A lunar research institute is preparing a relay and positioning service around the Moon. It needs a pair of communication and navigation test satellites, a main craft and a smaller companion, stacked for one launch. A small space-engineering firm builds the stack to order as working hardware. It is delivered dry on its own stand, open as in flight, where staff rehearse fitting, opening and separation, and visitors walk round it.

In flight the main craft relays Ka-band data to Earth while the companion, once released, ranges against it. Nothing may be powered or released before the rocket lets go. The firm has ordinary workshop trades and no composite shop, and the institute must be able to service the stack with hand tools.

| Item | Target or limit |
|---|---|
| Output | 1 stack a year |
| Cost of made parts and assembly, bought units excluded | about €120,000 |
| Mass | main 61 kg and companion 15 kg, both filled; stand 10 kg |
| Room, open on the stand | 1,700 wide, 900 deep, 1,300 mm high; at least 250 mm free underneath |
| Stand | footprint within 550 mm square; no tipping at a 100 N push on the body |
| Folded for launch | within a 1,050 mm circle about the flange axis; nothing that unfolds hangs below the flange |
| Launcher flange (given) | 18 M6 on a 354 mm circle, ring 372 x 334 mm; tube open inside, 200 mm deep |
| Main supply | 28 V bus, at least 90 W in full sun |
| Ka-band antenna | at least 38 dBi at 26 GHz |
| Turning | 90° in 60 s, stack or companion alone |
| Companion | joint stays closed at 10 g in any direction; leaves at 0.3 m/s or more |
| Propellants | 10 kg hydrazine at up to 22 bar; companion ammonia at up to 20 bar |
| Unfolding parts | open when 60 K hotter or colder than the body; hold their own weight on the stand |
| Units inside | 0 to 40 °C |

# The design

**What governs**

Four cases set the sizes: tank pressure, 10 g on the companion, opening in weightlessness, and standing open under gravity. Mass is tight throughout.

**Stacking two craft on one flange**

1. *The companion rides on top.* Hung on a side, its 15 kg would sit about 340 mm off axis and move the stack's centre of mass by 15 x 340 / 76 = 67 mm. The two 20 N thrusters would then turn the stack with 2.7 N m. On top, the centre of mass stays within about 5 mm of the thrusters' line at y = -28. That gives 0.2 N m, which the 1 N thrusters can hold.

2. *The tank hangs through the base deck.* A 300 mm sphere holds 13.7 litres, enough for 10 kg of hydrazine and its nitrogen. Its lower half uses the open launcher tube. Set wholly above the deck, it would lengthen all four walls by 155 mm.

3. *The body is milled plate.* Solid decks, walls and partition would weigh over 35 kg. Honeycomb is lighter but needs bonding tools and inserts for one stack a year, which the cost aim rules out. So 6061 plates are pocketed to 2.5 mm skins and 4 mm ribs, with 9 mm pocket corners for a stout cutter. The price is mass.

**Propellant under pressure**

4. *Two spun titanium domes, 1.5 mm thick, are welded to a flat girth ring.* Stress is 2.2 x 149 / (2 x 1.5) = 109 MPa, against about 275 MPa yield for grade 2. Vanes and a screen trap lead liquid to the outlet.

5. *The ammonia vessel is milled with a brazed lid.* The 6 mm lid over the widest room, 57 mm, sees about 90 MPa at 20 bar. Brazing softens 6061 below that, so the vessel must be heat-treated to T6 again afterwards.

**A dish inside the launch circle**

6. *The dish is fixed, 590 mm across, with a subreflector.* A horn at the 255 mm focus would start 487 mm from the axis and leave 38 mm for its waveguide bend. With the horn at the vertex, the radio sits directly behind it on a 102 mm waveguide, and the farthest point is 465 mm out. The wheels aim the craft, so no gimbal is needed. At 40% efficiency the gain is 0.4 x (π x 590 / 11.5)², or 40 dBi.

7. *The dish is spun from 3 mm 5052 sheet.* Carbon would be lighter but needs a mould for one piece. A notch about 100 mm deep at the top lets the companion's link horn through; a full rim would run into its cup.

**Power that folds**

8. *Two wings of two panels.* One side panel has area for 54 cells at most, or 49 W. The wings carry 112 cells in eight circuits: 8 x 0.5 A x 25.2 V = 101 W. A one-piece wing 492 mm long would hang 100 mm below the flange, so each folds at 305 mm.

9. *Springs open the wings.* They open once, so a motor would be dead mass. All twelve hinges share one 7075 clevis, with bronze tongues on 3 mm hardened pins. Torque for a pair of hinges:

| Axis | Folded | Open |
|---|---|---|
| Main root | 0.48 N m | 0.20 N m |
| Main panel | 0.26 N m | 0.05 N m |
| Companion wing | 0.15 N m | 0.05 N m |

The weakest case is 24 N mm a hinge, against about 4 N mm of latch friction (3 N x 0.2 x 6 mm).

10. *Play allows for heat.* Across 320 mm between root hinges, 60 K moves aluminium by 0.44 mm, or 0.22 mm a hinge. End play is 0.4 mm a side, and the latch pocket is 3.9 mm for a 3 mm bolt.

11. *Latches carry the open wings.* A wing's weight gives about 4.9 N m at the root, or some 434 N on each latch bolt. That is about 75 MPa of shear where the tapped hole thins it.

**Holding the companion, then letting go**

12. *Four cones, one tang, one pin.* A clamp band would need two matched rings and a catcher beside the dish. Here titanium cones carry shear, and an M6 screw at 5 N m clamps them with 5 kN. At 10 g the companion pulls 1,470 N. Sideways, at about 70 mm height, that is 103 N m against 350 N m of clamping.

13. *Release.* The 8 mm pin works in double shear at 50 MPa. Friction is about 0.125 x 10,000 = 1,250 N; the bought puller gives 2,200 N over 19 mm. Four springs falling from 32 to 8 N over 15 mm give 1.2 J, or 0.45 m/s between 61 and 15 kg.

**Turning**

14. *Direct-drive wheels.* With about 6 kg m², the stack needs 10.5 mN m and 0.31 N m s. A 96 mm stainless flywheel at 5,000 rpm stores 0.41 N m s, and its drive is rated at 25 mN m. The motor gives 0.1 N m at 2.7 A, so no reducer is needed. The shaft runs in two preloaded 625 bearings. A fourth wheel, skewed, can stand in for any one of the others, at a slower turn. The companion, about 0.3 kg m², needs 0.016 of the 0.032 N m s in each 60 mm wheel. All seven wheels share motor, shaft and bearings.

**Heat, leads and lines**

15. The white rear wall, 0.17 m², sheds about 70 W at 30 °C; two heat pipes feed it. Thermostat heaters guard packs, tank and feed pipe.

16. Each satellite has four boards in milled trays. Two launch switches per craft block its bus and its releases. Wing leads run along the hinge axes, between the hinges, so they twist rather than bend. Eight 1/8 inch titanium lines with cone fittings feed the thrusters; seven of them run round the tank in clamps.

**A stand for people**

17. A 470 mm square plate and four 28 mm tubes leave 318 mm between plate and tank outlet. A 200 mm hole takes 1 kg out of the plate; whole, it would bring the stand to 10.2 kg. Four cross screws free the stack, which lifts by four M6 eyes.

18. *The companion hangs before its pin is drawn.* With nothing to hook, its 15 kg could be dropped. Four M6 eyes pass through its roof into milled lugs on its side walls, 44 mm before and behind its centre of mass. If only two carry it, each pulls 74 N at 11 mm from the wall, which puts about 100 N on the lug's two M3 screws.

**Making**

- Laser: stand plate, vanes, wing sheets, access cover.
- Milling: decks, walls, trays, hinges, separation frame, ammonia vessel, lifting lugs.
- Turning: horn, subreflector, wheels, cones, ports.
- Spinning: dish, adapter, tank domes.
- Tube bending: feed and gas pipes.
- Bought: radios, thrusters, valves, motors, bearings, cells, packs, sensors, pin puller, heat pipes, connectors, lifting eyes, belt barrier.
- Furnace shop, still to be found: vacuum brazing and T6 treatment of the ammonia vessel.

**Assembly and service**

1. Weld and paint the stand; set the base deck on it.
2. Weld the tank, fit heaters and pipes, and lower it into the deck. Lay and leak-test the lines while they are open to reach.
3. Raise the front wall, partition and rear wall; fit wheels, packs, radios and harness.
4. Close sides and top; tape on the blankets.
5. Mount dish, feed and tripod, then the wings.
6. Bolt the adapter, with the separation frame on it, to the top deck. Lower the companion by its four eyes onto its cones, lock the pin, and tighten the M6 screw through the roof.

Filling, arming and new launch cords are all reached from outside.

**Check against the brief**

The model that follows still lacks the lighter plates and wing sheets, the boards' circuits, the lifting eyes and the visitors' barrier, and the floor for this barrier isn't agreed. All of these hold up its release.

| Target | Verdict |
|---|---|
| Output | Not shown: the chosen processes suit single pieces, but the hours for one stack have still to be added up |
| Cost | Not costed; hours and material must be priced before release. Milled plate, spun dish, shared clevis and shared wheel parts serve it |
| Mass | Missed: about 80 kg dry with the stand, where the limits leave 76; the stand is about 9.2 kg. The companion takes only about 13, which leaves the main craft at about 58 where 51 is allowed. Its milled plates and wing sheets must lose the 7 kg; how thin they may go has to be worked out, and milling will cost more |
| Room | Met: 1,534 x 780 x 1,182 mm, 318 mm free below |
| Stand | Met: 470 mm; tips at about 137 N, or 124 N once the whole is down to 73 kg |
| Folded | Met: 465 mm radius; wings end above the flange |
| Launcher flange | Met; the outlet reaches 162 mm into the tube |
| Supply | Met: 101 W, wings square to the sun; about 95 W while the companion's open wings shade one circuit on each |
| Antenna | To be tested; 40 dBi estimated |
| Turning | Met by calculation |
| Companion joint | Seats stay closed by calculation; sheet adapter below to be shaken |
| Release speed | Met: 0.45 m/s before connector drag |
| Pressure | Stresses in domes and lid allow it; bending beside the girth ring has to be worked out, then welds and braze to be proof-tested |
| Unfolding | Play and own weight met; drag of twisted leads to be tested |
| Temperature | Open: with radio and router on, the craft takes 93 W, but the rear wall sheds only about 80 W at 40 °C. What the other faces shed, and how long the radio may run, must be worked out; then to be tested in thermal vacuum |
| Nothing live before release | Not shown: switches and plugs are in the model, but the boards are bare; their blocking circuits must be designed and tested |
| Hand tools | Units are screwed in, but the side panels' screws lie under the blankets; how these come off and go back must be settled |

Weak spots that stay open: the open wings must not be leant on, since 30 N at a tip adds three times the wing's own moment. A free-standing belt barrier, delivered with the stack, stands 1.5 m outside it all round, so that visitors can't reach the wings even when they lean over. It takes about 4.5 x 3.8 m of floor, beyond the stack's own 1,700 x 900 mm, and the institute has still to agree to that. The springs open the wings only in weightlessness; on the stand, hands must lift them, and a hoist the companion. So that it can't be dropped, the companion must hang from the hoist by its four eyes before the pin is drawn.

design.py (build123d, millimetres) builds the pieces and their assembly, and ends with product, the parts list, where each made piece names the folder of its shop programs. Its other words: bodies: what moves as one, the first standing still; joins: how the copies of a body hold; joints: a tree, each at 0 in the pose drawn; stops: copies that meet at the end of a range; followers: pushed along until they touch; springs: their two ends; cables: drawn only; order: each copy with the way it comes from, and how far; show: about six seconds of the product at work; carries: the load of its use; yearly: how many are made in a year; spec: the ratings, loads, sizes and flows of such a product; drives: what moves each axis; tools: tool points with their payload; tolerances: datums, sizes and fits that matter, by piece. Part 1 of 4:

FILE: design.py
"""Tiandu-1 with its companion Tiandu-2: lunar communication and navigation test satellites, stacked, on their stand."""
import math
import random
from collections import defaultdict
from contextlib import contextmanager
from math import atan, cos, degrees, hypot, radians, sin, sqrt, tan

from build123d import *


# Stand
STAND_SIDE, STAND_T, STAND_HOLE = 470, 4, 200
POST_D, POST_WALL, POST_X, POST_Y = 28, 2, 149, 182
FOOT_D, FOOT_T, PLUG_T = 44, 5, 6
PLUG_L = 24  # spigot in the post

# Main body
BASE_Z, BASE_T, LEDGE_X, LEDGE_Y = 492, 18, 221, 232
POST_L = BASE_Z - STAND_T - FOOT_T - PLUG_T
HALF_X, HALF_Y, PANEL_T, SIDE_HALF = 233, 207, 10, 235  # inside the side panels; outside the walls
TOP_Z, TOP_T, TOP_HALF_Y = 874, 14, 215
FLOOR_Z, DECK_Z = BASE_Z + BASE_T, TOP_Z + TOP_T
SHELF_Z = 682  # top of the partition
RIB, SKIN, BORDER, POCKET_R = 4, 2.5, 10, 9  # waffle pockets
HARNESS_X, HARNESS_Y, HARNESS_D = 85, -15, 36  # ways through the partition
FILM_T, CRINKLE, CRINKLE_PITCH, HEM = 1, 2.6, (18, 11), 6
HEAT_PIPE_X, HEAT_PIPE_W, HEAT_PIPE_T, HEAT_PIPE_L, HEAT_PIPE_DROP, HEAT_PIPE_BEND = 32, 24, 6, 372, 128, 24
HOIST = (430, 200)  # four M6 for lifting eyes in the top deck
SUN_EYE_AT = (205, 35)  # the sun sensor on the cells' side, clear of the companion's shadow
GUSSET_X, GUSSET_W, GUSSET_H, GUSSET_L, GUSSET_T = 195, 30, 52, 24, 4
RING_OD, RING_ID, RING_T, RING_PCD, RING_BOLTS = 372, 334, 8, 354, 18  # launcher ring for M6 bolts
LAUNCH_SWITCH_ANGLES, LAUNCH_SWITCH_H, LAUNCH_PRESS = (230, 310, 290, 250), 22, 3

# Propulsion
TANK_R, TANK_T, TANK_Z = 150, 1.5, 505
GIRTH_OD, GIRTH_ID, GIRTH_T, GIRTH_PCD = 340, 288, 3, 324
PORT_D, PORT_L, PORT_HOLE, PORT_TAP, PORT_COLLAR = 14, 33, 10, 27, 19
GAS_PORT_L, GAS_PORT_TAP, SERVICE_Z = 13, 7, 600  # nitrogen side
PIPE_D, PIPE_WALL, PIPE_BEND, WRAP_D = 4, 1, 10, 6
RISER = (55, 150)  # between tank and launcher ring, so that the launcher's tube passes outside the pipe
VALVES_AT, VALVE_BLOCK, INLET_H, INLET_NUT = (162, 162), (112, 44, 30), 15, 12
OUTLETS = [(x, y) for y in (-12, 12) for x in (40, 22, 4, -14)]
INLET = (VALVES_AT[0] - VALVE_BLOCK[0] / 2 - 2, RISER[1], FLOOR_Z + INLET_H)
PIPE_PATH = [(4, 0, TANK_Z - TANK_R - PORT_TAP), (72, 0, TANK_Z - TANK_R - PORT_TAP), (*RISER, 385), (*RISER, INLET[2]), INLET]
GAS_PIPE_Z = TANK_Z + GIRTH_T + TANK_R + GAS_PORT_TAP
GAS_PATH = [(0, 4, GAS_PIPE_Z), (0, TANK_R, GAS_PIPE_Z), (0, TANK_R, SERVICE_Z), (0, 180, SERVICE_Z)]
VANE_R, VANE_W, VANE_T, VANE_DROP, TRAP_D, TRAP_H = 147, 20, 1.5, 1, 40, 20
HEATER_T, BLANKET_DROP, BLANKET_HOLE, STANDOFF_W, STANDOFF_T = 0.5, 16, 25, 20, 14
THRUSTER_X, THRUSTER_YS, CANT, WEDGE_H = 192, (115, -128, -156), 17, 17
ORBIT_X, ORBIT_Y = 202, -28  # the pair pushes through the centre of mass, which the dish draws forward
LINE_D, STUB_H, NIPPLE_L, NUT_L = 3.2, 30, 8, 14  # 1/8 inch lines with M6 cone fittings
LANE_R, LANES, CLAMP_H, CLAMP_ANGLES = 182, (10.5, 5.5, -5.5, -10.5), 14, (-10, 10, 110, 130, 170, 190)  # the lines' way round the tank
SUN_WEDGE = [(-50, 0), (80, 0), (80, -3), (0, -34), (-50, -3)]

# Antenna: z runs along the beam, from the dish's vertex
DISH_D, DISH_T, FOCAL, DISH_Y, DISH_Z, DISH_HOLE = 590, 3, 255, -232, 707, 40
NOTCH = [(63, 193, 20), (102, 226, 40), (136, 310)]  # right half, with corner radii
WALL_BEHIND = DISH_Y + HALF_Y
MOUNT_R, MOUNT_D = 150, 16
FEED_D, FEED_BORE, FEED_PCD, FEED_FLANGE, DRUM_D, DRUM_Z, DRUM_T = 150, 114, 138, 16, 124, 40, 6
WINDOW_R, WINDOW_W = 31, 32
HORN_D, HORN_Z, GUIDE_D, GUIDE_BORE, GUIDE_L = 76, 120, 12, 8, 102
FLARE_R, FLARE_Z, MOUTH_R = 9, 64, HORN_D / 2 - 2  # the horn's inside
PHASE_CENTRE = FLARE_Z - FLARE_R * (HORN_Z - FLARE_Z) / (MOUTH_R - FLARE_R)  # a wide cone radiates from its apex
SUB_D, SUB_VERTEX, SUB_BACK = 144, 199, 221
STRUT_D, STRUT_WALL, STRUT_L, STRUT_R, STRUT_LEAN, STRUT_START, SOCKET, FITTING_W = 14, 1, 180, 244, 43, 16, 12, 18
STRUT_ANGLES = (30, 150, 270)
EAR_R, EAR_ANGLE, EAR_W, HELIX_SEAT, HELIX_RISE = 252, 54, 44, (31, -27), 15
HELIX_R, HELIX_L, HELIX_WIRE = 12, 96, 2.6
SMA_D, SMA_L, INSULATOR_T = 6.35, 8, 2  # SMA sockets; the feed gap under the cone
COAX_X, COAX_Z = 160, 862  # where the helices' leads pass the front wall

# Hinges: the pin lies along y, the moving panel toward +x
SAG = 3.5  # play between the open stop and the latch, which a wing's weight takes up
LEAF_TOP, LEAF_L, LEAF_W, LEAF_GAP, KNUCKLE_R, PAD_Z, ROOT_LEAF_L = 8.5, 24, 32, 6.4, 6, 2.4, 70
KNUCKLE_IN, KNUCKLE_OUT, PIN_D = 7, 12.5, 3
END_PLAY, LATCH_POCKET = 0.4, 3.9  # a pair of hinges turns and latches while the wing is hotter or colder than the deck
COIL_OD, COIL_SPAN, LEG_L = 9.6, 12, 13
ROOT_SPRING, PANEL_SPRING = (1.2, 9, 65), (1.0, 11, 40)  # wire, turns, preload in degrees
LATCH_Y, LATCH_D, LATCH_TIP, LATCH_L, LATCH_LIFT, LATCH_SPRING_L = (KNUCKLE_IN + KNUCKLE_OUT) / 2, 3, 4.2, 8, 2.4, 9
LATCH_SPRING = dict(wire=0.3, outer=2.5, active_coils=12, free_length=11.5)
HEEL = 11  # a companion wing's stop when stowed
LEAF_SCREWS, CAP_H, CAP_FLOOR = (12, 19.5), 13, 4.5
LEAF_DOWEL_Y = 11.5  # two dowels in each leaf set a pair of hinges in line

# Wings
WING_T, WING_HALF, ROOT_X, ROOT_Z, HINGE_Y = 2.5, 218, 275, 875.5, 160
INNER_L, OUTER_L, OVERHANG, EDGE_GAP, TIE_AT = 305, 187, 26, 2, 250
BUFFER_AT, BUFFER_D, BUFFER_H = 111, 46, 14
SKID_L, SKID_W, SKID_H, SKID_R = 90, 4, 2.5, 0.8
CELL_L, CELL_W, CELL_GAP = 80, 40, 1
INNER_ROWS, OUTER_ROWS = (19, 100, 181, 262), (65, 146)  # of cells, from the hinge
WING_FEED, FLAP_FEED, ROOF_FEED = (72, 0), (14, -80), (0, 132)  # where the cells' leads pass through
CORD_R, CORD_HOLE, CORD_CLAMP_T = 3, 3, 1.5  # the launch cord's U-turn in its cutter

# Reaction wheels
LARGE_WHEEL, SMALL_WHEEL = 96, 60  # flywheel diameters
BEARING_D, BEARING_BORE, BEARING_W = 16, 5, 5  # 625
JOURNAL_D = BEARING_BORE + 0.004  # k5, ground
LOW_BEARING_Z, HIGH_BEARING_Z, FLYWHEEL_Z, STATOR_Z, BELL_H, WHEEL_FLANGE, LEAD_R = 2, 45, 9, 29, 54, 5, 16

# Electronics
BOARD_W, BOARD_L, BOARD_T, BOARD_HOLES, BOARD_Z, PLUG_Y = 90, 96, 1.6, (80, 86), 5, -41
TRAY_W, TRAY_L, TRAY_H, TRAY_BOLTS, TRAY_LID_T = 110, 116, 22.5, (100, 106), 2
PLUGS = {  # tier of the stack, edge of the board (-1 front, 1 rear), x
    "solar": (0, -1, -30), "battery": (0, -1, -15), "arming": (0, -1, 4), "feeds": (0, -1, 25), "unit power": (0, 1, -14), "heaters": (0, 1, 10), "launcher": (0, 1, 27),
    "computer": (1, -1, -27), "valves": (1, -1, -7), "beds": (1, -1, 14), "releases": (1, -1, 30), "inputs": (1, 1, -20), "sensors": (1, 1, 4), "unit data": (1, 1, 24),
    **{f"{name} {tier - 1}": (tier, -1, x) for tier in (2, 3) for name, x in (("wheel feed", -24), ("motor A", -8), ("motor B", 8))},
}
CELL_D, CELL_H, CASE_WALL, UNIT_FOOT, GUARD_W, PACK_WAY = 18.4, 70, 3, 4, 6, 20
PAD_T, PAD_SQUEEZED = 2, 1.6
CASE_DEPTH = CELL_H + PAD_SQUEEZED
MAIN_PACK, SMALL_PACK = (7, 3), (3, 2)
UNITS = {"Ka radio": (220, 130, 80), "Router": (150, 90, 80), "Transponder": (130, 70, 50), "Oscillator": (110, 70, 50), "Gyro": (90, 70, 42), "Companion radio": (104, 92, 26),
         "Companion gyro": (60, 34, 20)}
SENSORS = {  # length, width, height, and the diameter and length of a lens or grip
    "Star tracker": (56, 56, 54, 0, 0), "Small star tracker": (36, 36, 35, 0, 0), "Monitor camera": (36, 36, 38, 14, 1), "Infrared camera": (44, 40, 34, 26, 14),
    "Sun sensor": (38, 18, 7, 10, 1), "Fine sun sensor": (32, 34, 19, 12, 1), "Wing release": (40, 20, 14, 0, 0), "Wing connector": (44, 9, 10, 0, 0),
    "Arming plug": (34, 14, 10, 12, 10), "Isolation valve": (40, 16, 16, 0, 0), "Cord cutter": (30, 14, 6, 0, 0), "Link launcher": (28, 14, 3, 12, 24),
}

# Separation
ADAPTER_Y, ADAPTER_H, ADAPTER_T, ADAPTER_TOP_R, ADAPTER_FOOT_R, ADAPTER_RIM_R, ADAPTER_HOLE = -55, 46, 3, 104, 114, 132, 170
FRAME_Z, FRAME_T, FRAME_X, FRAME_WAIST, FRAME_Y = DECK_Z + ADAPTER_H, 17, 104, 92, 85
SEATS, PUSHERS, PUSH, UMBILICAL = (160, 140), (90, 90), 15, (-15, -112)
PUSHER_L, PUSHER_HEAD, PUSHER_SPRING_L = 44, 22, 21
PUSHER_SPRING = dict(wire=1.1, outer=11.5, active_coils=8, free_length=41)
PUSH_AT = (2, -44)  # the pushers stand round the companion's centre of mass
CUP_D, CUP_HOLE = 18, 8
TANG_W, TANG_T, TANG_L, TANG_GAP, LOCK_DROP, LOCK_D, LOCK_STROKE = 24, 12, 42, 1, 31, 8, 19
PRELOAD, PULL = 5000, 2200  # newtons on the seats, and of the pin puller
PULLER_L, PULLER_W, PULLER_H, KEEPER_L, JAW_X, JAW_TOP = 74, 50, 40, 14, TANG_T / 2 + 0.5, 10
SWITCH_PRESS = 0.9  # 0.4 past its switching point; set in the play of its screws

# Companion
MATE_Z, MATE_FLOOR_T, MATE_X, MATE_Y, MATE_T, ROOF_Z = 955, 12, 100, 152, 6, 1083
MATE_IN, MATE_DECK = MATE_X - MATE_T, MATE_Z + MATE_FLOOR_T
MATE_H, MATE_MID = ROOF_Z - MATE_DECK, (ROOF_Z + MATE_DECK) / 2
ROOF_FRONT, ROOF_REAR, FLAP_X, FLAP_HINGE_Y, FLAP_L, FLAP_EAR, FLAP_EAR_Y = -232, 254, 130, 120, 65, 142, (95, 230)
GAS_W, GAS_DEPTH, GAS_WALL, GAS_LID_T, GAS_RIB = 196, 42, 9, 6, -31
GAS_ROOMS = [(-88, -37), (-25, 32), (38, 88)]  # two for liquid, one for vapour
LINK_X, LINK_Z, LINK_BOX, LINK_L, LINK_D, LINK_CUP = 5, 1010, 60, 74, 84, 34
PEDESTAL_TILT, PEDESTAL_SEAT = 50, (-222, 37)
MAST_Y, MAST_T, MAST_SEAT, MAST_TILT = -190, 14, (185, 75), 50
RAIL_L, RAIL_H, RAIL_T = 146, 23, 6
HATCH = (101, 1025)
MATE_HOIST, LUG_W, LUG_H, LUG_T = (222, 88), 24, 16, 19  # four M6 for lifting eyes, round the companion's centre of mass

# ISO metric screws: pitch, clearance hole, cap head diameter, key
METRIC = {1.6: (0.35, 1.8, 3, 1.5), 2: (0.4, 2.4, 3.8, 1.5), 3: (0.5, 3.4, 5.5, 2.5), 4: (0.7, 4.5, 7, 3), 6: (1, 6.6, 10, 5), 8: (1.25, 9, 13, 6)}
HEADS = {"Cap": "ISO4762", "Button": "ISO7380", "Black": "ISO7380", "Flush": "ISO10642"}
UP, DOWN, BASED = (0, 0, 1), (0, 0, -1), (Align.CENTER, Align.CENTER, Align.MIN)
FLIP = Rot(180, 0, 0)
SIDES = {"right": Rot(0, 0, 0), "left": Rot(0, 0, 180)}


# ---------------------------------------------------------------- places

def frame(at, z, x):
    return Location(Plane(origin=at, z_dir=z, x_dir=x))


def spot(place, x=0, y=0, z=0):
    return (place * Pos(x, y, z)).position


def way(place, x, y, z):
    return spot(place, x, y, z) - place.position


def listed(vector):
    return [round(v, 5) for v in vector]


def corners(place, dx, dy, z=0):
    return [place * Pos(i * dx / 2, j * dy / 2, z) for i in (-1, 1) for j in (-1, 1)]


def around(place, radius, count, z=0, start=0):
    return [place * Rot(0, 0, start + 360 * k / count) * Pos(radius, 0, z) for k in range(count)]


def dish_height(r):
    return r * r / (4 * FOCAL)


def dish_slope(r):
    return degrees(atan(r / (2 * FOCAL)))


def on_dish(r):
    """On the reflecting face at radius r: z is its normal, x points outward."""
    return Pos(r, 0, dish_height(r)) * Rot(0, -dish_slope(r), 0)


def side_view(place, x, z):
    point = spot(place, x, 0, z)
    return point.X, point.Z


STRUT_LINE = Pos(STRUT_R, 0, dish_height(STRUT_R)) * Rot(0, -STRUT_LEAN, 0)
STRUT_IN_FOOT = Rot(0, dish_slope(STRUT_R) - STRUT_LEAN, 0)
HELIX_PLACE = Pos(HELIX_SEAT[0], 0, HELIX_SEAT[1]) * Rot(0, 90 - HELIX_RISE, 0)
THRUSTER_SEAT = Pos(0, 0, -WEDGE_H) * Rot(0, 180 + CANT, 0)
CAMERA_SEAT = Pos(MAST_SEAT[0], 0, MAST_SEAT[1]) * Rot(0, MAST_TILT, 0)
DISC_SEAT = Pos(PEDESTAL_SEAT[0], 0, PEDESTAL_SEAT[1]) * Rot(0, -PEDESTAL_TILT, 0)
TRACKER_SEAT, TRACKER_PEG_R = Pos(0, 0, 15) * Rot(0, -15, 0), 18
HANGER_SEAT = Pos(0, 0, -35) * Rot(0, 195, 0)
PIPE_LEG = (Vector(PIPE_PATH[2]) - Vector(PIPE_PATH[1])).normalized()
PIPE_OFF = PIPE_LEG.cross(Vector(PIPE_PATH[1]) - Vector(0, 0, TANK_Z)).cross(PIPE_LEG)  # from the tank's centre, square to that leg
STANDOFF = frame((0, 0, 0), PIPE_OFF, PIPE_LEG.cross(PIPE_OFF))
SKEW, SKEW_T, SKEW_R, SKEW_FOOT, SKEW_AT, SKEW_W = 55, 4, 6, 35, 74, 124  # bracket of the fourth wheel
SKEW_BEND = Pos(0, 0, SKEW_T + SKEW_R) * Rot(0, -SKEW, 0) * Pos(0, 0, -SKEW_R)
SKEW_LEG_W, SKEW_TOE = 34, 20  # its rear leg keeps it from ringing within the wheel's speeds
SKEW_RIDGE = SKEW_AT + SKEW_W / 2 + SKEW_T
SKEW_KNEE = spot(SKEW_BEND, SKEW_RIDGE, 0, -SKEW_T - SKEW_R)
SKEW_ANKLE = Vector(SKEW_KNEE.X + 2 * SKEW_R + SKEW_T, 0, SKEW_T + SKEW_R)


# ---------------------------------------------------------------- parts list, hole table and order of assembly

PLACES, HOLES, BODIES = defaultdict(list), defaultdict(list), defaultdict(list, main=[])
JOINS, JOINTS, STOPS, SPRINGS, FOLLOWERS, DRIVES, CABLES, ORDER = ([] for _ in range(8))
BENCHES, BENCH_OF, REAMED_TOGETHER = [ORDER], {}, set()


def place_of(copy):
    name, _, number = copy.rpartition("-")
    return PLACES[name][int(number) - 1]


def copy_of(name, place, body):
    PLACES[name].append(place)
    BODIES[body].append(f"{name}-{len(PLACES[name])}")
    return BODIES[body][-1]


def body_of(copy):
    return next(body for body, copies in BODIES.items() if copy in copies)


def step(copies, come, travel):
    BENCHES[-1].append({"put": copies, "from": listed(come), "travel": travel})
    BENCH_OF.update(dict.fromkeys(copies, BENCHES[-1]))


def put(name, place, body="main", come=UP, travel=60):
    """Adds a copy, which comes in along its own direction `come`."""
    copy = copy_of(name, place, body)
    step([copy], way(place, *come), travel)
    return copy


@contextmanager
def built_aside(name, come, travel=80):
    BENCHES.append([])
    yield
    steps = BENCHES.pop()
    BENCHES[-1].append({"group": name, "steps": steps})
    step(["@" + name], come, travel)


def hole(name, place, d, depth, **kind):
    """Enters a hole down the -z of place, in the piece's coordinates. kind: thread (its length), sink (diameter), ream."""
    new = dict(at=place.position, along=way(place, *DOWN), d=d, depth=depth, **kind)
    same = next((h for h in HOLES[name] if (h["at"] - new["at"]).length < 0.01 and h["d"] == d), None)
    if not same:
        HOLES[name].append(new)
    elif depth > same["depth"]:
        same.update(new)


def hole_in(copy, place, d, depth, **kind):
    hole(copy.rpartition("-")[0], place_of(copy).inverse() * place, d, depth, **kind)


def tap_in(copy, place, size, engaged):
    pitch = METRIC[size][0]
    hole_in(copy, place, size, engaged + 4 * pitch, thread=engaged + 2 * pitch)


def screw(head, size, length, grip, over, into, places, travel=None):
    """Screws through the copies `over`, `grip` thick in all, into tapped holes of the copy `into`. Every screw goes in with thread-locking adhesive."""
    for place in places:
        for copy in over:
            hole_in(copy, place, METRIC[size][1], grip, sink=2.24 * size if head == "Flush" and copy == over[0] else 0)
        tap_in(into, place * Pos(0, 0, -grip), size, length - grip)
    step([copy_of(f"{head} screw M{size}x{length}", place, body_of(into)) for place in places], way(places[0], *UP), travel or length + 5)


def join(how, first, *others):
    JOINS.extend([other, first, how] for other in others)


def dowel(d, length, free, loose, tight, places):
    """Dowels down the -z of their places: `free` of their length is a slip fit in the copy `loose`, the rest is pressed into `tight`.
    At a trial assembly the two are set in line, and the reamer goes through both."""
    for place in places:
        hole_in(tight, place * Pos(0, 0, -free), d - 0.02, length - free + 1, ream=True)
        if loose:
            hole_in(loose, place, d + 0.02, free, ream=True)
            REAMED_TOGETHER.add(tuple(copy.rpartition("-")[0] for copy in (loose, tight)))
    pins = [copy_of(f"Dowel {d:g}x{length}", place * Pos(0, 0, -length), body_of(tight)) for place in places]
    step(pins, way(places[0], *UP), length + 5)
    join("press", tight, *pins)


def cableway(wall, place, d, length, after=None):
    """A hole for leads, lined with a bush that is bonded in as soon as the wall, or the copy `after`, is in place."""
    hole_in(wall, place, d, length)
    bush, after = copy_of(f"Cable bush {d}x{length:g}", place * Pos(0, 0, -length), body_of(wall)), after or wall
    bench = BENCH_OF[after]
    bench.insert(1 + [after in s.get("put", ()) for s in bench].index(True), {"put": [bush], "from": listed(way(place, *UP)), "travel": length + 5})
    join("glue", wall, bush)


def cable(d, *runs, finish="white plastic"):
    """A lead along straight runs (body, corner, corner, ...), with its corners rounded."""
    path = [(run[0], Vector(point)) for run in runs for point in run[1:]]
    legs = [b[1] - a[1] for a, b in zip(path, path[1:])]
    through = [(*path[0], legs[0])]
    for k, (body, corner) in enumerate(path[1:-1]):
        before, after = legs[k], legs[k + 1]
        back = min(5 * d, before.length * (0.9 if k == 0 else 0.48), after.length * (0.9 if k == len(legs) - 2 else 0.48))
        through += [(body, corner - before.normalized() * back, before), (body, corner + after.normalized() * back, after)]
    through.append((*path[-1], legs[-1]))
    CABLES.append({"d": d, "finish": finish, "through": [[body, listed(at), listed(along.normalized())] for body, at, along in through]})


# ---------------------------------------------------------------- features that many pieces share

STAGES = {}  # the last piece built, as the shop needs it: its turned section, its shape before drilling, its holes


def outline(points, plane=Plane.XY):
    """A polygon; a third number rounds that corner."""
    with BuildSketch(plane) as sketch:
        with BuildLine():
            Polyline([p[:2] for p in points], close=True)
        make_face()
        for x, y, radius in (p for p in points if len(p) == 3):
            fillet(sketch.vertices().sort_by_distance((x, y, 0))[0], radius)
    return sketch.sketch


def profile(points, width):
    """An outline in x and z, extruded to both sides."""
    extrude(outline(points, Plane.XZ), width / 2, both=True)


def turned(points):
    """A section in r and z, revolved about z; a third number chamfers that corner."""
    section = []
    for k, point in enumerate(points):
        corner = Vector(point[:2])
        neighbours = (points[k - 1], points[(k + 1) % len(points)])
        section += [corner + (Vector(n[:2]) - corner).normalized() * point[2] for n in neighbours] if len(point) == 3 else [corner]
    STAGES["section"] = outline([(p.X, p.Y) for p in section], Plane.XZ)
    revolve(STAGES["section"], Axis.Z)


def slab(length, width, low, high, radius=0, at=(0, 0), mode=Mode.ADD):
    with BuildSketch(Plane.XY.offset(low)) as sketch:
        with Locations(at):
            RectangleRounded(length, width, radius) if radius else Rectangle(length, width)
    extrude(sketch.sketch, high - low, mode=mode)


def disc(d, low, high, at=(0, 0), mode=Mode.ADD):
    with Locations((*at, low)):
        Cylinder(d / 2, high - low, align=BASED, mode=mode)


def hexagon(across, length, plane=Plane.XY):
    with BuildSketch(plane) as sketch:
        RegularPolygon(across / 2, 6, major_radius=False)
    extrude(sketch.sketch, length)


def mirrored(half):
    """The right half of an outline, continued by its left half."""
    return half + [(-p[0], *p[1:]) for p in reversed(half)]


def quartered(quarter):
    return mirrored([(p[0], -p[1], *p[2:]) for p in reversed(quarter)] + quarter)


def waffle(name, length, width, thickness, cells, keep=(), skin=SKIN):
    """Lightening pockets between ribs. A pocket draws back from every hole and from the circles (x, y, r) in keep."""
    lands = [(p.X, p.Y, max(h["d"], h.get("sink", 0)) / 2 + 3) for h in HOLES[name] for p in (h["at"], h["at"] + h["along"] * h["depth"])]
    dx, dy = (length - 2 * BORDER + RIB) / cells[0], (width - 2 * BORDER + RIB) / cells[1]
    with BuildSketch(Plane.XY.offset(skin)) as pockets:
        for cell in GridLocations(dx, dy, *cells).local_locations:
            cx, cy, _ = cell.position
            x0, x1, y0, y1 = cx - (dx - RIB) / 2, cx + (dx - RIB) / 2, cy - (dy - RIB) / 2, cy + (dy - RIB) / 2
            for x, y, r in [*keep, *lands]:
                off_x, off_y = max(x0 - x, x - x1, 0), max(y0 - y, y - y1, 0)
                if hypot(off_x, off_y) < r:
                    u, v = sqrt(r * r - off_y ** 2), sqrt(r * r - off_x ** 2)
                    choices = [(x + u, x1, y0, y1), (x0, x - u, y0, y1), (x0, x1, y + v, y1), (x0, x1, y0, y - v)]
                    x0, x1, y0, y1 = max(choices, key=lambda c: max(c[1] - c[0], 0) * max(c[3] - c[2], 0))
            if min(x1 - x0, y1 - y0) > 2 * POCKET_R + 4:
                with Locations((round((x0 + x1) / 2, 1), round((y0 + y1) / 2, 1))):
                    RectangleRounded(int(x1 - x0), int(y1 - y0), POCKET_R)
    extrude(pockets.sketch, thickness, mode=Mode.SUBTRACT)


def drill(piece, name):
    """Cuts the piece's holes from the hole table. A hole that would leave less than a wall behind it goes through."""
    STAGES.update(blank=piece.part, holes=[])
    cutters = []
    for h in HOLES[name]:
        r, along = h["d"] / 2, h["along"]
        hits = sorted(((p - h["at"]).dot(along), n.dot(along)) for p, n in piece.part.find_intersection_points(Axis(h["at"], along)))
        entry, facing = next(hit for hit in hits if hit[0] > -1 and hit[1] < 0)
        last, leaving = [hit for hit in hits if hit[0] < h["depth"] + 0.6 * r + 0.8][-1]
        through = leaving > 0
        lead, run_out = (0.3 + r * sqrt(max(1 - c * c, 0)) / abs(c) for c in (facing, leaving))
        depth = (last + run_out if through else h["depth"]) - entry
        thread = h.get("thread") and (depth if through else h["thread"] - entry)
        core, sink = r - METRIC[h["d"]][0] / 2 if thread and not through else r, h.get("sink", 0) / 2
        section = [(0, -lead), *([(sink, -lead), (sink, 0), (r, sink - r)] if sink else [(r, -lead)])]
        section += [(r, thread), (core, thread)] if core < r else []
        section += [(core, depth), (0, depth if through else depth + 0.6 * core)]
        mouth = h["at"] + along * entry
        cutter = Solid.revolve(Face(Wire.make_polygon([(x, 0, z) for x, z in section])), 360, Axis.Z)
        cutters.append(cutter.moved(Location(Plane(mouth, z_dir=along))))
        STAGES["holes"].append({**h, "at": mouth, "depth": depth, "thread": thread, "through": through, "square": facing < -0.99})
    if cutters:
        add(cutters, mode=Mode.SUBTRACT)


def sleeve(outer, inner, length):
    with BuildPart() as piece:
        disc(outer, 0, length)
        disc(inner, 0, length, mode=Mode.SUBTRACT)
    return piece.part


# ---------------------------------------------------------------- stand

def make_stand_plate():
    with BuildPart() as piece:
        with BuildSketch():
            RectangleRounded(STAND_SIDE, STAND_SIDE, 10)
            with GridLocations(2 * POST_X, 2 * POST_Y, 2, 2):
                Circle(8.2, mode=Mode.SUBTRACT)
            Circle(STAND_HOLE / 2, mode=Mode.SUBTRACT)  # saves 1 kg
        extrude(amount=STAND_T)
    return piece.part


def make_post_foot():
    spigot = POST_D / 2 - POST_WALL - 0.2
    with BuildPart() as piece:
        turned([(3, -3), (8, -3, 0.5), (8, 0), (FOOT_D / 2, 0), (FOOT_D / 2, FOOT_T, 1), (spigot, FOOT_T), (spigot, FOOT_T + 12, 1), (3, FOOT_T + 12)])
    return piece.part


def make_post():
    with BuildPart() as piece:
        disc(POST_D, 0, POST_L)
        disc(POST_D - 2 * POST_WALL, 0, POST_L, mode=Mode.SUBTRACT)
        drill(piece, "Post")
    return piece.part


def make_post_plug():
    """Screwed under the deck from below. It drops into its post, where a cross screw keeps it."""
    spigot, bore = POST_D / 2 - POST_WALL - 0.2, METRIC[8][1] / 2
    with BuildPart() as piece:
        turned([(bore, -PLUG_L), (spigot, -PLUG_L, 1), (spigot, 0), (POST_D / 2, 0), (POST_D / 2, PLUG_T, 0.5), (bore, PLUG_T)])
        drill(piece, "Post plug")
    return piece.part


# ---------------------------------------------------------------- main body
# Decks, side panels and launcher ring have a clear conversion coat, which radiates little, so that the body keeps its heat.

def make_base_deck():
    with BuildPart() as piece:
        extrude(outline(quartered([(HALF_X, HALF_Y), (LEDGE_X, HALF_Y, POCKET_R), (LEDGE_X, LEDGE_Y, 2)])), BASE_T, dir=UP)
        disc(2 * TANK_R + 8, 0, BASE_T, mode=Mode.SUBTRACT)
        slab(14, 24, 0, BASE_T, 6.5, (RISER[0], RISER[1] - 6), Mode.SUBTRACT)  # way for the feed pipe
        disc(GIRTH_OD + 1, TANK_Z - BASE_Z, BASE_T, mode=Mode.SUBTRACT)  # cup mount of the tank
        waffle("Base deck", 2 * HALF_X, 2 * HALF_Y, BASE_T, (6, 6), keep=[(0, 0, RING_OD / 2 + 4)])
        drill(piece, "Base deck")
    return piece.part


def make_launcher_ring():
    """The launcher's bolts pass through it into the deck and clamp it; its own six screws only keep it on."""
    with BuildPart() as piece:
        disc(RING_OD, 0, RING_T)
        disc(RING_ID, 0, RING_T, mode=Mode.SUBTRACT)
        drill(piece, "Launcher ring")
    return piece.part


def panel(name, length, width, cells, openings=(), thickness=PANEL_T, lands=()):
    with BuildPart() as piece:
        slab(length, width, 0, thickness)
        for x, y, d in openings:
            disc(d, 0, thickness, (x, y), Mode.SUBTRACT)
        waffle(name, length, width, thickness, cells, keep=[*lands, *((x, y, d / 2 + RIB) for x, y, d in openings)])
        drill(piece, name)
    return piece.part


def heat_pipe_lands(start, length):
    return [(s * HEAT_PIPE_X, start + length * k / 20, HEAT_PIPE_W / 2 + 2) for s in (-1, 1) for k in range(21)]


def make_front_wall():
    return panel("Front wall", 2 * HALF_X, TOP_Z - FLOOR_Z, (6, 5))


def make_rear_wall():
    """The radiator: 0.17 m2 of white paint sheds 70 W at 30 C"""
    height = TOP_Z - FLOOR_Z
    return panel("Rear wall", 2 * HALF_X, height, (6, 5), lands=heat_pipe_lands(SHELF_Z - PANEL_T - FLOOR_Z - height / 2, -HEAT_PIPE_DROP))


def make_side_panel():
    return panel("Side panel", 2 * SIDE_HALF, TOP_Z - BASE_Z, (6, 5))


def make_partition():
    """Lies pockets down, so that the units stand on its flat face."""
    openings = [(s * HARNESS_X, -HARNESS_Y, HARNESS_D) for s in (-1, 1)]
    return panel("Partition", 2 * HALF_X, 2 * (HALF_Y - PANEL_T), (6, 5), openings, lands=heat_pipe_lands(PANEL_T - HALF_Y, HEAT_PIPE_L))


def make_heat_pipe():
    """From under the Ka radio to the rear wall"""
    t = HEAT_PIPE_T
    with BuildPart() as piece:
        profile([(0, 0, HEAT_PIPE_BEND), (0, -HEAT_PIPE_DROP), (t, -HEAT_PIPE_DROP), (t, -t, HEAT_PIPE_BEND - t), (HEAT_PIPE_L, -t), (HEAT_PIPE_L, 0)], HEAT_PIPE_W)
        drill(piece, "Heat pipe")
    return piece.part


def make_launch_switch():
    with BuildPart() as piece:
        turned([(2.05, -12), (4, -12, 0.6), (4, 0), (6, 0), (6, LAUNCH_SWITCH_H, 1), (0, LAUNCH_SWITCH_H), (0, 10), (2.05, 10)])
        hexagon(13, 6, Plane.XY.offset(12))
    return piece.part


def pin(d, length):
    with BuildPart() as piece:
        turned([(0, 0), (d / 2, 0, 0.3), (d / 2, length, 0.3), (0, length)])
    return piece.part


def make_top_deck():
    """Lies pockets down. Four ears carry the root hinges."""
    edge, reach, near, far = HALF_X + PANEL_T, ROOT_X - EDGE_GAP, HINGE_Y - LEAF_W / 2 + 1, HINGE_Y + LEAF_W / 2 - 1
    with BuildPart() as piece:
        slab(2 * edge, 2 * TOP_HALF_Y, 0, TOP_T)
        ears = quartered([(edge, near, 4.5), (reach, near, 2), (reach, far, 2), (edge, far, 4.5), (edge, TOP_HALF_Y)])
        extrude(outline(ears), DECK_Z - ROOT_Z - LEAF_TOP, dir=UP)
        for s in (-1, 1):
            slab(80, 10, 4, TOP_T, 4.5, (s * edge, 0), Mode.SUBTRACT)  # way for the wing lead
        waffle("Top deck", 2 * edge, 2 * HALF_Y, TOP_T, (6, 6), keep=[(s * x, 0, 12) for s in (-1, 1) for x in (edge - 35, edge - 15)])
        drill(piece, "Top deck")
    return piece.part


def make_gusset():
    with BuildPart() as piece:
        profile([(0, 0), (GUSSET_L, 0), (GUSSET_L, GUSSET_T + 1), (GUSSET_T + 1, GUSSET_H), (0, GUSSET_H)], GUSSET_W)
        with BuildSketch(Plane.YZ.offset(GUSSET_T)):
            with Locations((-6.75, GUSSET_T), (6.75, GUSSET_T)):
                RectangleRounded(10.5, 2 * GUSSET_H, 2.2, align=(Align.CENTER, Align.MIN))
        extrude(amount=GUSSET_L, mode=Mode.SUBTRACT)
        drill(piece, "Gusset")
    return piece.part


def crinkles(length, width):
    """The underside of an embossed film, as facets inside a flat hem."""
    chance = random.Random(4)
    nx, ny = round(length / CRINKLE_PITCH[0]), round(width / CRINKLE_PITCH[1])
    xs, ys = ([-size / 2, *(HEM - size / 2 + (size - 2 * HEM) * k / n for k in range(n + 1)), size / 2] for size, n in ((length, nx), (width, ny)))
    knots = {}
    for i, x in enumerate(xs):
        for j, y in enumerate(ys):
            shift = Vector(*(chance.uniform(-pitch, pitch) / 4 for pitch in CRINKLE_PITCH), chance.uniform(0.2, CRINKLE))
            knots[i, j] = Vector(x, y, 0) + shift * (1 < i <= nx and 1 < j <= ny)
    facets = []
    for i in range(nx + 2):
        for j in range(ny + 2):
            a, b, c, d = knots[i, j], knots[i + 1, j], knots[i + 1, j + 1], knots[i, j + 1]
            facets += [(a, b, c), (a, c, d)] if chance.random() < 0.35 else [(a, b, d), (b, c, d)]
    return [Face(Wire.make_polygon(facet)) for facet in facets]


def blanket(name, length, width):
    under = crinkles(length, width)
    rim = [Face.extrude(edge, (0, 0, FILM_T)) for edge in Wire.make_rect(length, width).edges()]
    with BuildPart() as piece:
        add(Solid(Shell([*under, *rim, *(facet.moved(Pos(0, 0, FILM_T)) for facet in under)])).fix())
        drill(piece, name)
    return piece.part


def make_side_blanket():
    return blanket("Side blanket", 2 * SIDE_HALF, TOP_Z - BASE_Z)


# ---------------------------------------------------------------- propulsion

def make_tank_dome():
    with BuildPart() as piece:
        with BuildSketch(Plane.XZ):
            Circle(TANK_R)
            Circle(TANK_R - TANK_T, mode=Mode.SUBTRACT)
            with Locations((PORT_HOLE / 2, 0)):
                Rectangle(TANK_R, TANK_R, align=(Align.MIN, Align.MAX), mode=Mode.INTERSECT)
        revolve(axis=Axis.Z)
    return piece.part


def make_girth_ring():
    with BuildPart() as piece:
        disc(GIRTH_OD, 0, GIRTH_T)
        disc(GIRTH_ID, 0, GIRTH_T, mode=Mode.SUBTRACT)
        slab(50, 30, 0, GIRTH_T, 4, (RISER[0] + 20, RISER[1] + 10), Mode.SUBTRACT)  # way for the feed pipe
        drill(piece, "Girth ring")
    return piece.part


def make_tank_vane():
    """Weightless propellant creeps along the gap between vane and wall, which narrows from 5.5 at the top to 0.5 at the trap"""
    with BuildPart() as piece:
        with BuildSketch():
            with Locations((0, -VANE_DROP)):
                Circle(VANE_R)
                Circle(VANE_R - VANE_W, mode=Mode.SUBTRACT)
            with Locations((TRAP_D / 2 + 0.5, 0)):
                Rectangle(TANK_R, 2 * TANK_R, align=(Align.MIN, Align.CENTER), mode=Mode.INTERSECT)
            with Locations((GIRTH_ID / 2, GIRTH_T / 2)):
                Rectangle(VANE_W, GIRTH_T + 0.3, align=(Align.MIN, Align.CENTER), mode=Mode.SUBTRACT)
        extrude(amount=VANE_T)
    return piece.part


def make_screen_trap():
    """A wetted screen over the outlet passes liquid and keeps gas back."""
    r = TRAP_D / 2
    inner, outer = (-sqrt((TANK_R - TANK_T) ** 2 - x * x) for x in (r - 1, r))
    with BuildPart() as piece:
        turned([(r - 1, inner), (r, outer), (r, outer + TRAP_H, 1), (0, outer + TRAP_H), (0, outer + TRAP_H - 1), (r - 1, outer + TRAP_H - 1)])
        with Locations(*(place * Rot(0, 90, 0) for place in around(Pos(), r, 8, outer + 5))):
            Cylinder(2.5, 4, mode=Mode.SUBTRACT)
    return piece.part


def tank_port(name, length, tap, end_d):
    """Its spigot ends flush with the tank's inside."""
    r, end, spigot = PORT_D / 2, end_d / 2, PORT_HOLE / 2 - 0.2
    collar = [(end, length - 2 * tap, 1), (r, length - 2 * tap)] * (end > r)
    hole(name, Pos(0, 0, TANK_T), 3, TANK_T + tap + 2)
    hole(name, Pos(end, 0, -tap) * Rot(0, 90, 0), PIPE_D + 0.1, end)
    with BuildPart() as piece:
        turned([(0, -length), (end, -length, 1), *collar, (r, 0), (spigot, 0), (spigot, TANK_T, 0.4), (0, TANK_T)])
        drill(piece, name)
    return piece.part


def make_tank_port():
    return tank_port("Tank port", PORT_L, PORT_TAP, PORT_COLLAR)


def make_gas_port():
    return tank_port("Gas port", GAS_PORT_L, GAS_PORT_TAP, PORT_D)


def make_pressurant_valve():
    """Its flange lies inside the rear wall, its capped nose outside"""
    with BuildPart() as piece:
        turned([(0, -22), (3.5, -22, 0.5), (3.5, -12), (6, -12), (6, PANEL_T + 6), (0, PANEL_T + 6)])
        slab(16, 36, -6, 0, 4)
        hexagon(11, 12, Plane.XY.offset(PANEL_T + 6))
        drill(piece, "Pressurant valve")
    return piece.part


def bent_tube(points, outer, inner):
    with BuildPart() as piece:
        with BuildLine() as path:
            FilletPolyline(points, radius=PIPE_BEND)
        with BuildSketch(Plane(points[0], z_dir=Vector(points[1]) - Vector(points[0]))):
            Circle(outer / 2)
            Circle(inner / 2, mode=Mode.SUBTRACT)
        sweep(path=path.line)
    return piece.part


def make_feed_pipe():
    return bent_tube(PIPE_PATH, PIPE_D, PIPE_D - 2 * PIPE_WALL)


def make_gas_pipe():
    return bent_tube(GAS_PATH, PIPE_D, PIPE_D - 2 * PIPE_WALL)


def make_line_heater():
    """Heating tape under black insulating wrap."""
    points = [(PORT_COLLAR / 2 + 3, *PIPE_PATH[0][1:]), *PIPE_PATH[1:-1], (INLET[0] - INLET_NUT, *INLET[1:])]
    wrap, bend = bent_tube(points, WRAP_D, PIPE_D + 0.1), FilletPolyline(points[:3], radius=PIPE_BEND).edges().filter_by(GeomType.CIRCLE)[0]
    with BuildPart() as piece:
        add(wrap)
        with BuildSketch(Plane(bend @ 0.5, z_dir=bend % 0.5)):
            Circle(WRAP_D / 2 + 2)  # thermostat, at the pipe's coldest point
            Circle(WRAP_D / 2 - 0.5, mode=Mode.SUBTRACT)
        extrude(amount=2.5, both=True)
    return piece.part


def tank_layer(inner, outer, top, bore, angle=360):
    """A layer on the lower dome, from `top` under its centre down to the radius `bore`."""
    with BuildSketch(Plane.XZ) as section:
        Circle(outer)
        Circle(inner, mode=Mode.SUBTRACT)
        with Locations((bore, -top)):
            Rectangle(outer, outer, align=(Align.MIN, Align.MAX), mode=Mode.INTERSECT)
    revolve(section.sketch, Axis.Z, angle)


def make_tank_heater():
    with BuildPart() as piece:
        tank_layer(TANK_R + 0.05, TANK_R + HEATER_T - 0.05, 6, 110, 300)
        slab(3, 12, 2 - BLANKET_DROP, -7, at=(TANK_R + 1.5, 6))  # thermostat
    return piece.part


def make_tank_blanket():
    with BuildPart() as piece:
        tank_layer(TANK_R + HEATER_T, TANK_R + HEATER_T + FILM_T, BLANKET_DROP, BLANKET_HOLE / 2)
        with Locations(STANDOFF * Pos(0, 0, TANK_R)):
            Cylinder(BLANKET_HOLE / 2, 10, mode=Mode.SUBTRACT)
    return piece.part


def make_pipe_standoff():
    """An insulating saddle. z runs from the tank's centre; the pipe lies along y"""
    reach = PIPE_OFF.length
    with BuildPart() as piece:
        with BuildSketch(Plane.XZ):
            add(outline(mirrored([(STANDOFF_W / 2, TANK_R - 1), (STANDOFF_W / 2, TANK_R + 3), (WRAP_D / 2 + 2, reach - 1)])))
            Circle(TANK_R + 0.03, mode=Mode.SUBTRACT)
            with Locations((0, reach)):
                Circle(WRAP_D / 2 + 0.05, mode=Mode.SUBTRACT)
        extrude(amount=STANDOFF_T / 2, both=True)
    return piece.part


def make_thruster_wedge():
    drop = 22 * tan(radians(CANT))
    with BuildPart() as piece:
        profile([(-22, 0), (22, 0), (22, -WEDGE_H - drop), (-22, -WEDGE_H + drop)], 26)
        drill(piece, "Thruster wedge")
    return piece.part


def inlet_tube(place, length):
    """A thruster's inlet tube along the z of place. Its M6 cone nipple passes the deck's bush and stands free above the deck."""
    with Locations(place * Pos(0, 0, -1)):
        Cylinder(LINE_D / 2, length, align=BASED)
    with Locations(place * Pos(0, 0, length - NIPPLE_L)):
        Cylinder(3, NIPPLE_L, align=BASED)


INLET_TUBES = {"Attitude thruster": (Rot(0, -180 - CANT, 0), WEDGE_H + BASE_T + STUB_H), "Orbit thruster": (FLIP, BASE_T + STUB_H)}


def make_attitude_thruster():
    with BuildPart() as piece:
        slab(40, 22, 0, 3, 5)
        valve = [(0, 3), (11, 3), (11, 12), (12, 12), (12, 16), (11, 16), (11, 26, 2), (6, 26), (6, 32)]
        turned(valve + [(10, 32, 1), (10, 86, 2), (4, 86), (4, 89), (8, 96), (7, 96), (1, 87), (0, 87)])
        with Locations((0, 0, 8), (0, 0, 20)), PolarLocations(11, 6):
            Box(6, 6, 6, mode=Mode.SUBTRACT)  # windows of the cage round the valve
        inlet_tube(*INLET_TUBES["Attitude thruster"])
        drill(piece, "Attitude thruster")
    return piece.part


def make_orbit_thruster():
    with BuildPart() as piece:
        slab(52, 28, 0, 3, 5)
        turned([(0, 3), (12, 3), (12, 20), (14, 20), (14, 28), (13, 28), (13, 88), (12, 88), (2, 66), (0, 66)])
        inlet_tube(*INLET_TUBES["Orbit thruster"])
        drill(piece, "Orbit thruster")
    return piece.part


def make_valve_module():
    length, width, height = VALVE_BLOCK
    service = Plane((0, width / 2, height - 10), z_dir=(0, 1, 0))
    reach = HALF_Y + 6 - VALVES_AT[1] - width / 2
    with BuildPart() as piece:
        slab(length, width, 0, height, 3)
        for y, d, rise in ((-10, 18, 38), (11, 14, 20)):  # isolation valve; pressure sensor
            disc(d, height, height + rise, (-35, y))
        for outlet in OUTLETS:
            disc(6, height, height + 4 + NIPPLE_L, outlet)
        hexagon(11, INLET_NUT, Plane((-length / 2, RISER[1] - VALVES_AT[1], INLET_H), z_dir=(-1, 0, 0)))  # compression fitting
        with Locations(service):
            Cylinder(6, reach, align=BASED)  # the fill and drain valve reaches through the rear wall
        hexagon(11, 12, service.offset(reach))
        drill(piece, "Valve module")
    return piece.part


def make_line_nut():
    with BuildPart() as piece:
        hexagon(9, NUT_L)
        disc(6, 0, NIPPLE_L - 1, mode=Mode.SUBTRACT)
    return piece.part


def make_line_clamp():
    with BuildPart() as piece:
        slab(28, 18, 0, CLAMP_H, 1)
        with Locations(*(Pos(x, 0, CLAMP_H / 2) * Rot(90, 0, 0) for x in LANES)):
            Cylinder(LINE_D / 2 + 0.2, 18, mode=Mode.SUBTRACT)
        drill(piece, "Line clamp")
    return piece.part


# ---------------------------------------------------------------- antenna

def make_dish():
    radii = [DISH_HOLE / 2 + (DISH_D - DISH_HOLE) / 2 * k / 8 for k in range(9)]
    front, back = ([side_view(on_dish(r), 0, z) for r in radii] for z in (0, -DISH_T))
    with BuildPart() as piece:
        with BuildSketch(Plane.XZ.rotated((0, 0, 105))):
            with BuildLine():
                Spline(front)
                Spline(back)
                Line(front[0], back[0])
                Line(front[-1], back[-1])
            make_face()
        revolve(axis=Axis.Z)
        extrude(outline(mirrored(NOTCH)), FOCAL, dir=UP, mode=Mode.SUBTRACT)
        drill(piece, "Dish")
    return piece.part


def make_dish_post():
    seat = Pos(-side_view(on_dish(MOUNT_R), 0, -DISH_T)[0], 0, 0) * on_dish(MOUNT_R) * Pos(0, 0, -DISH_T)
    with BuildPart() as piece:
        disc(MOUNT_D, WALL_BEHIND, 2 * dish_height(MOUNT_R))
        split(bisect_by=Plane(seat), keep=Keep.BOTTOM)
        drill(piece, "Dish post")
    return piece.part


def make_dish_hub():
    inner, outer = DRUM_D / 2 + 1, FEED_D / 2
    under = [(r, dish_height(r) - DISH_T / cos(radians(dish_slope(r))) - 0.03) for r in (outer, inner)]
    with BuildPart() as piece:
        turned([(inner, WALL_BEHIND), (outer, WALL_BEHIND, 0.5), *under])
        drill(piece, "Dish hub")
    return piece.part


def make_feed_base():
    bore, drum, rim, under = FEED_BORE / 2, DRUM_D / 2, FEED_D / 2, DRUM_Z - DRUM_T
    with BuildPart() as piece:
        turned([(10, under), (bore, under), (bore, dish_height(drum)), (drum, dish_height(drum)), (rim, dish_height(rim)), (rim, FEED_FLANGE, 1.5),
                (drum, FEED_FLANGE), (drum, DRUM_Z), (10, DRUM_Z, 0.6)])
        with BuildSketch(Plane.XY.offset(under)):
            with PolarLocations(WINDOW_R, 4, 45):
                RectangleRounded(rim, WINDOW_W, 3.5, align=(Align.MIN, Align.CENTER))
        extrude(amount=DRUM_T, mode=Mode.SUBTRACT)
        drill(piece, "Feed base")
    return piece.part


def make_feed_horn():
    mouth, seat, throat, back = HORN_D / 2, GUIDE_D / 2 + 0.05, GUIDE_BORE / 2, DRUM_Z - DRUM_T
    with BuildPart() as piece:
        turned([(seat, back, 0.4), (9.95, back, 0.5), (9.95, DRUM_Z), (30, DRUM_Z), (30, DRUM_Z + 36), (mouth, HORN_Z - 12), (mouth, HORN_Z, 0.5),
                (MOUTH_R, HORN_Z), (FLARE_R, FLARE_Z), (throat, FLARE_Z), (throat, DRUM_Z + 4), (seat, DRUM_Z + 4)])
        drill(piece, "Feed horn")
    return piece.part


def make_waveguide():
    return sleeve(GUIDE_D, GUIDE_BORE, GUIDE_L)


def make_subreflector():
    """A hyperboloid whose foci are the horn's phase centre and the dish's focus."""
    rim, centre = SUB_D / 2, (FOCAL + PHASE_CENTRE) / 2
    a, c = SUB_VERTEX - centre, FOCAL - centre
    mirror_face = [(r, centre + a * sqrt(1 + r * r / (c * c - a * a))) for r in (rim * k / 6 for k in range(7))]
    with BuildPart() as piece:
        with BuildSketch(Plane.XZ) as section:
            with BuildLine():
                Spline([(2, SUB_VERTEX), *mirror_face[1:]])
                Polyline(mirror_face[-1], (rim, SUB_BACK), (11, SUB_BACK), (11, SUB_BACK + 5), (4, SUB_BACK + 5), (4, SUB_BACK + 11), (0, SUB_BACK + 11), (0, SUB_VERTEX), (2, SUB_VERTEX))
            make_face()
        revolve(axis=Axis.Z)
        STAGES["section"] = section.sketch
        with BuildSketch(Plane.XY.offset(SUB_BACK)) as sectors:
            Circle(rim - 3)
            Circle(13, mode=Mode.SUBTRACT)
            with PolarLocations(rim, 3, STRUT_ANGLES[0]):
                Rectangle(SUB_D, 3, mode=Mode.SUBTRACT)  # ribs
                Rectangle(28, FITTING_W + 2, mode=Mode.SUBTRACT)  # lugs
            fillet(sectors.vertices(), 3.2)
        extrude(amount=-5, mode=Mode.SUBTRACT)
        drill(piece, "Subreflector")
    return piece.part


def make_strut():
    with BuildPart() as piece:
        disc(STRUT_D, 0, STRUT_L)
        disc(STRUT_D - 2 * STRUT_WALL, 0, STRUT_L, mode=Mode.SUBTRACT)
        drill(piece, "Strut")
    return piece.part


def make_strut_foot():
    top = STRUT_START + SOCKET
    hole("Strut foot", STRUT_IN_FOOT * Pos(0, 0, top), STRUT_D + 0.1, SOCKET)
    with BuildPart() as piece:
        profile([(-15, 0.22), (15, 0.22), (15, 4), (9, 4, 3.2), side_view(STRUT_IN_FOOT, 9, top), side_view(STRUT_IN_FOOT, -9, top)], FITTING_W)
        drill(piece, "Strut foot")
    return piece.part


def make_strut_head():
    mouth, neck = STRUT_START + STRUT_L - SOCKET, STRUT_START + STRUT_L + SOCKET
    hole("Strut head", STRUT_LINE * Pos(0, 0, mouth) * FLIP, STRUT_D + 0.1, SOCKET)
    hole("Strut head", STRUT_LINE * Pos(0, -FITTING_W / 2, neck - 2) * Rot(90, 0, 0), 9, FITTING_W)
    with BuildPart() as piece:
        socket = [side_view(STRUT_LINE, x, z) for x, z in ((-9, neck), (-9, mouth), (9, mouth), (9, neck))]
        profile(socket + [(90, SUB_BACK + 5), (57, SUB_BACK + 5, 1), (57, SUB_BACK), (77, SUB_BACK, 6.5)], FITTING_W)
        drill(piece, "Strut head")
    return piece.part

def make_helix_bracket():
    with BuildPart() as piece:
        seat = [side_view(HELIX_PLACE, x, z) for x, z in ((-19, 0), (19, 0), (19, -10))]
        profile([(-20, -DISH_T), (20, -DISH_T), *seat, (17, -14, 6.5), (-20, -14)], EAR_W)
        drill(piece, "Helix bracket")
    return piece.part


def make_helix_antenna():
    """Four wires on an insulating former. The network in its base feeds them a quarter turn apart."""
    with BuildPart() as piece:
        disc(SMA_D, -SMA_L, 0)
        disc(EAR_W, 0, 4)
        disc(5, 4, HELIX_L)
        for z in (HELIX_L / 2 - 2, HELIX_L - 4):
            with BuildSketch(Plane.XY.offset(z)):
                Circle(HELIX_R + 2)
                Circle(HELIX_R - 2, mode=Mode.SUBTRACT)
                Rectangle(2 * HELIX_R, 2.5)
                Rectangle(2.5, 2 * HELIX_R)
            extrude(amount=4)
        strand = Solid.extrude_linear_with_rotation(Face(Wire.make_circle(HELIX_WIRE / 2, Plane((HELIX_R, 0, 2)))), (0, 0, 2), (0, 0, HELIX_L - 4), 360)
        with PolarLocations(0, 4):
            add(strand)
        drill(piece, "Helix antenna")
    return piece.part


# ---------------------------------------------------------------- hinges and wings

def leaf(length, pad_z, heel=False):
    """A hinge leaf toward +x over its whole width: pad, knuckle, and the lip whose end is the open stop."""
    with BuildSketch(Plane.XZ) as section:
        with Locations((0, LEAF_TOP)):
            Rectangle(length, LEAF_TOP - pad_z, align=(Align.MIN, Align.MAX))
            Rectangle(KNUCKLE_R, LEAF_TOP, align=(Align.MIN, Align.MAX))
        Circle(KNUCKLE_R)
        with Locations((-1.6, KNUCKLE_R)):
            Circle(1.6, mode=Mode.SUBTRACT)  # cutter relief under the lip
        if heel:
            Polygon((1.3, 0), (1.3, -7.4), (PAD_Z, -7.4), (PAD_Z, -HEEL), (KNUCKLE_R, -HEEL), (KNUCKLE_R, 0), align=None)
            with Locations((1.6, -7.4)):
                Circle(1.6, mode=Mode.SUBTRACT)  # clears the clevis's edge
    extrude(section.sketch, LEAF_W / 2, both=True)


def make_hinge_clevis():
    """Lies turned half round in the hinge."""
    fork, facing = KNUCKLE_OUT + END_PLAY, Rot(0, -90, 0)
    rest = LATCH_TIP + LATCH_L
    hole("Hinge clevis", Pos(0, -LEAF_W / 2, 0) * Rot(90, 0, 0), PIN_D - 0.02, LEAF_W, ream=True)
    hole("Hinge clevis", Pos(LEAF_GAP, COIL_SPAN / 2, COIL_OD / 2 - 0.75) * facing, 1.5, LEG_L + 1 - LEAF_GAP)
    for d, end in ((METRIC[1.6][1], LEAF_L), (2.7, rest + LATCH_SPRING_L), (LATCH_D + 0.1, rest + LATCH_LIFT)):
        hole("Hinge clevis", Pos(LEAF_GAP, -LATCH_Y, 0) * facing, d, end - LEAF_GAP)
    with BuildPart() as piece:
        leaf(LEAF_L, -PAD_Z)
        slab(2 * LEAF_GAP, 2 * fork, -KNUCKLE_R, LEAF_GAP, mode=Mode.SUBTRACT)
        for s in (-1, 1):
            disc(3.2, -KNUCKLE_R, LEAF_GAP, (LEAF_GAP - 1.6, s * fork), Mode.SUBTRACT)  # cutter relief
        drill(piece, "Hinge clevis")
    return piece.part


def tongue(name, length, heel=False):
    hole(name, Pos(0, -KNUCKLE_OUT, 0) * Rot(90, 0, 0), PIN_D + 0.05, 2 * KNUCKLE_OUT, ream=True)
    hole(name, Pos(LEAF_GAP, COIL_SPAN / 2, COIL_OD / 2 - 0.75) * Rot(0, -90, 0), 1.5, LEG_L + 1 - LEAF_GAP)
    hole(name, Rot(0, -SAG, 0) * Pos(-KNUCKLE_R, LATCH_Y, (LATCH_POCKET - LATCH_D) / 2) * Rot(0, -90, 0), LATCH_POCKET, 2.2)  # the latch bolt drops in here
    with BuildPart() as piece:
        leaf(length, PAD_Z, heel)
        slab(2 * LEAF_GAP, 2 * KNUCKLE_IN, -HEEL, LEAF_GAP, mode=Mode.SUBTRACT)
        for s in (-1, 1):
            slab(2 * LEAF_GAP + 4, 8, -HEEL, LEAF_GAP, 2.1, (0, s * (KNUCKLE_OUT + 4)), Mode.SUBTRACT)
            if heel:
                disc(4.2, -HEEL, LEAF_GAP, (LEAF_GAP - 1.4, s * (KNUCKLE_IN - 1.4)), Mode.SUBTRACT)  # relief for the longer cutter
        drill(piece, name)
    return piece.part


def make_hinge_tongue():
    return tongue("Hinge tongue", LEAF_L)


def make_root_tongue():
    return tongue("Root tongue", ROOT_LEAF_L)


def make_stop_tongue():
    return tongue("Stop tongue", LEAF_L, heel=True)


def torsion_spring(wire):
    with BuildPart() as piece:
        with BuildSketch(Plane.XZ):
            Circle(COIL_OD / 2)
            Circle(COIL_OD / 2 - wire, mode=Mode.SUBTRACT)
        extrude(amount=(COIL_SPAN + wire) / 2, both=True)
        for s in (-1, 1):
            with Locations(Rot(0, SAG * (s > 0), 0) * Pos(0, s * COIL_SPAN / 2, (COIL_OD - wire) / 2) * Rot(0, s * 90, 0)):
                Cylinder(wire / 2 - 0.01, LEG_L, align=BASED)
    return piece.part


def make_root_spring():
    return torsion_spring(ROOT_SPRING[0])


def make_panel_spring():
    return torsion_spring(PANEL_SPRING[0])


def make_spring_arbor():
    end = KNUCKLE_IN - 0.2
    with BuildPart() as piece:
        turned([(1.6, -end), (3.2, -end, 0.4), (3.2, end, 0.4), (1.6, end)])
    return piece.part


def make_latch_bolt():
    with BuildPart() as piece:
        turned([(0, -LATCH_L), (LATCH_D / 2, -LATCH_L, 0.3), (LATCH_D / 2, 0), (0, 0)])
        drill(piece, "Latch bolt")
    return piece.part


def make_latch_spring():
    return sleeve(LATCH_SPRING["outer"], LATCH_SPRING["outer"] - 2 * LATCH_SPRING["wire"], LATCH_SPRING_L)


def make_hinge_cap():
    with BuildPart() as piece:
        profile([(EDGE_GAP, 0), (LEAF_L, 0), (LEAF_L, CAP_FLOOR + 1), (12, CAP_H, 6), (EDGE_GAP, CAP_H, 1)], 20)
        slab(3 * LEAF_L, 10, CAP_FLOOR, CAP_H, mode=Mode.SUBTRACT)
        drill(piece, "Hinge cap")
    return piece.part


def wing_sheet(name, points):
    with BuildPart() as piece:
        extrude(outline(points), WING_T, dir=UP)
        drill(piece, name)
    return piece.part


def make_inner_panel():
    near, far = HINGE_Y - LEAF_W / 2 - 0.5, HINGE_Y + LEAF_W / 2 + 0.5
    half = [(INNER_L - EDGE_GAP, WING_HALF, 3), (-OVERHANG, WING_HALF, 3), (-OVERHANG, far, 2), (EDGE_GAP, far, 2), (EDGE_GAP, near, 2), (-OVERHANG, near, 2)]
    return wing_sheet("Inner panel", half + [(x, -y, r) for x, y, r in reversed(half)])


def make_outer_panel():
    return wing_sheet("Outer panel", [(EDGE_GAP, -WING_HALF, 3), (OUTER_L, -WING_HALF, 3), (OUTER_L, WING_HALF, 3), (EDGE_GAP, WING_HALF, 3)])


FLAP = [(EDGE_GAP, ROOF_FRONT, 3), (FLAP_L, ROOF_FRONT, 3), (FLAP_L, FLAP_EAR_Y[0], 3), (FLAP_EAR, FLAP_EAR_Y[0], 3), (FLAP_EAR, FLAP_EAR_Y[1], 3), (EDGE_GAP, FLAP_EAR_Y[1], 3)]


def make_companion_right_wing():
    return wing_sheet("Companion right wing", FLAP)


def make_companion_left_wing():
    return wing_sheet("Companion left wing", [(x, -y, r) for x, y, r in FLAP])
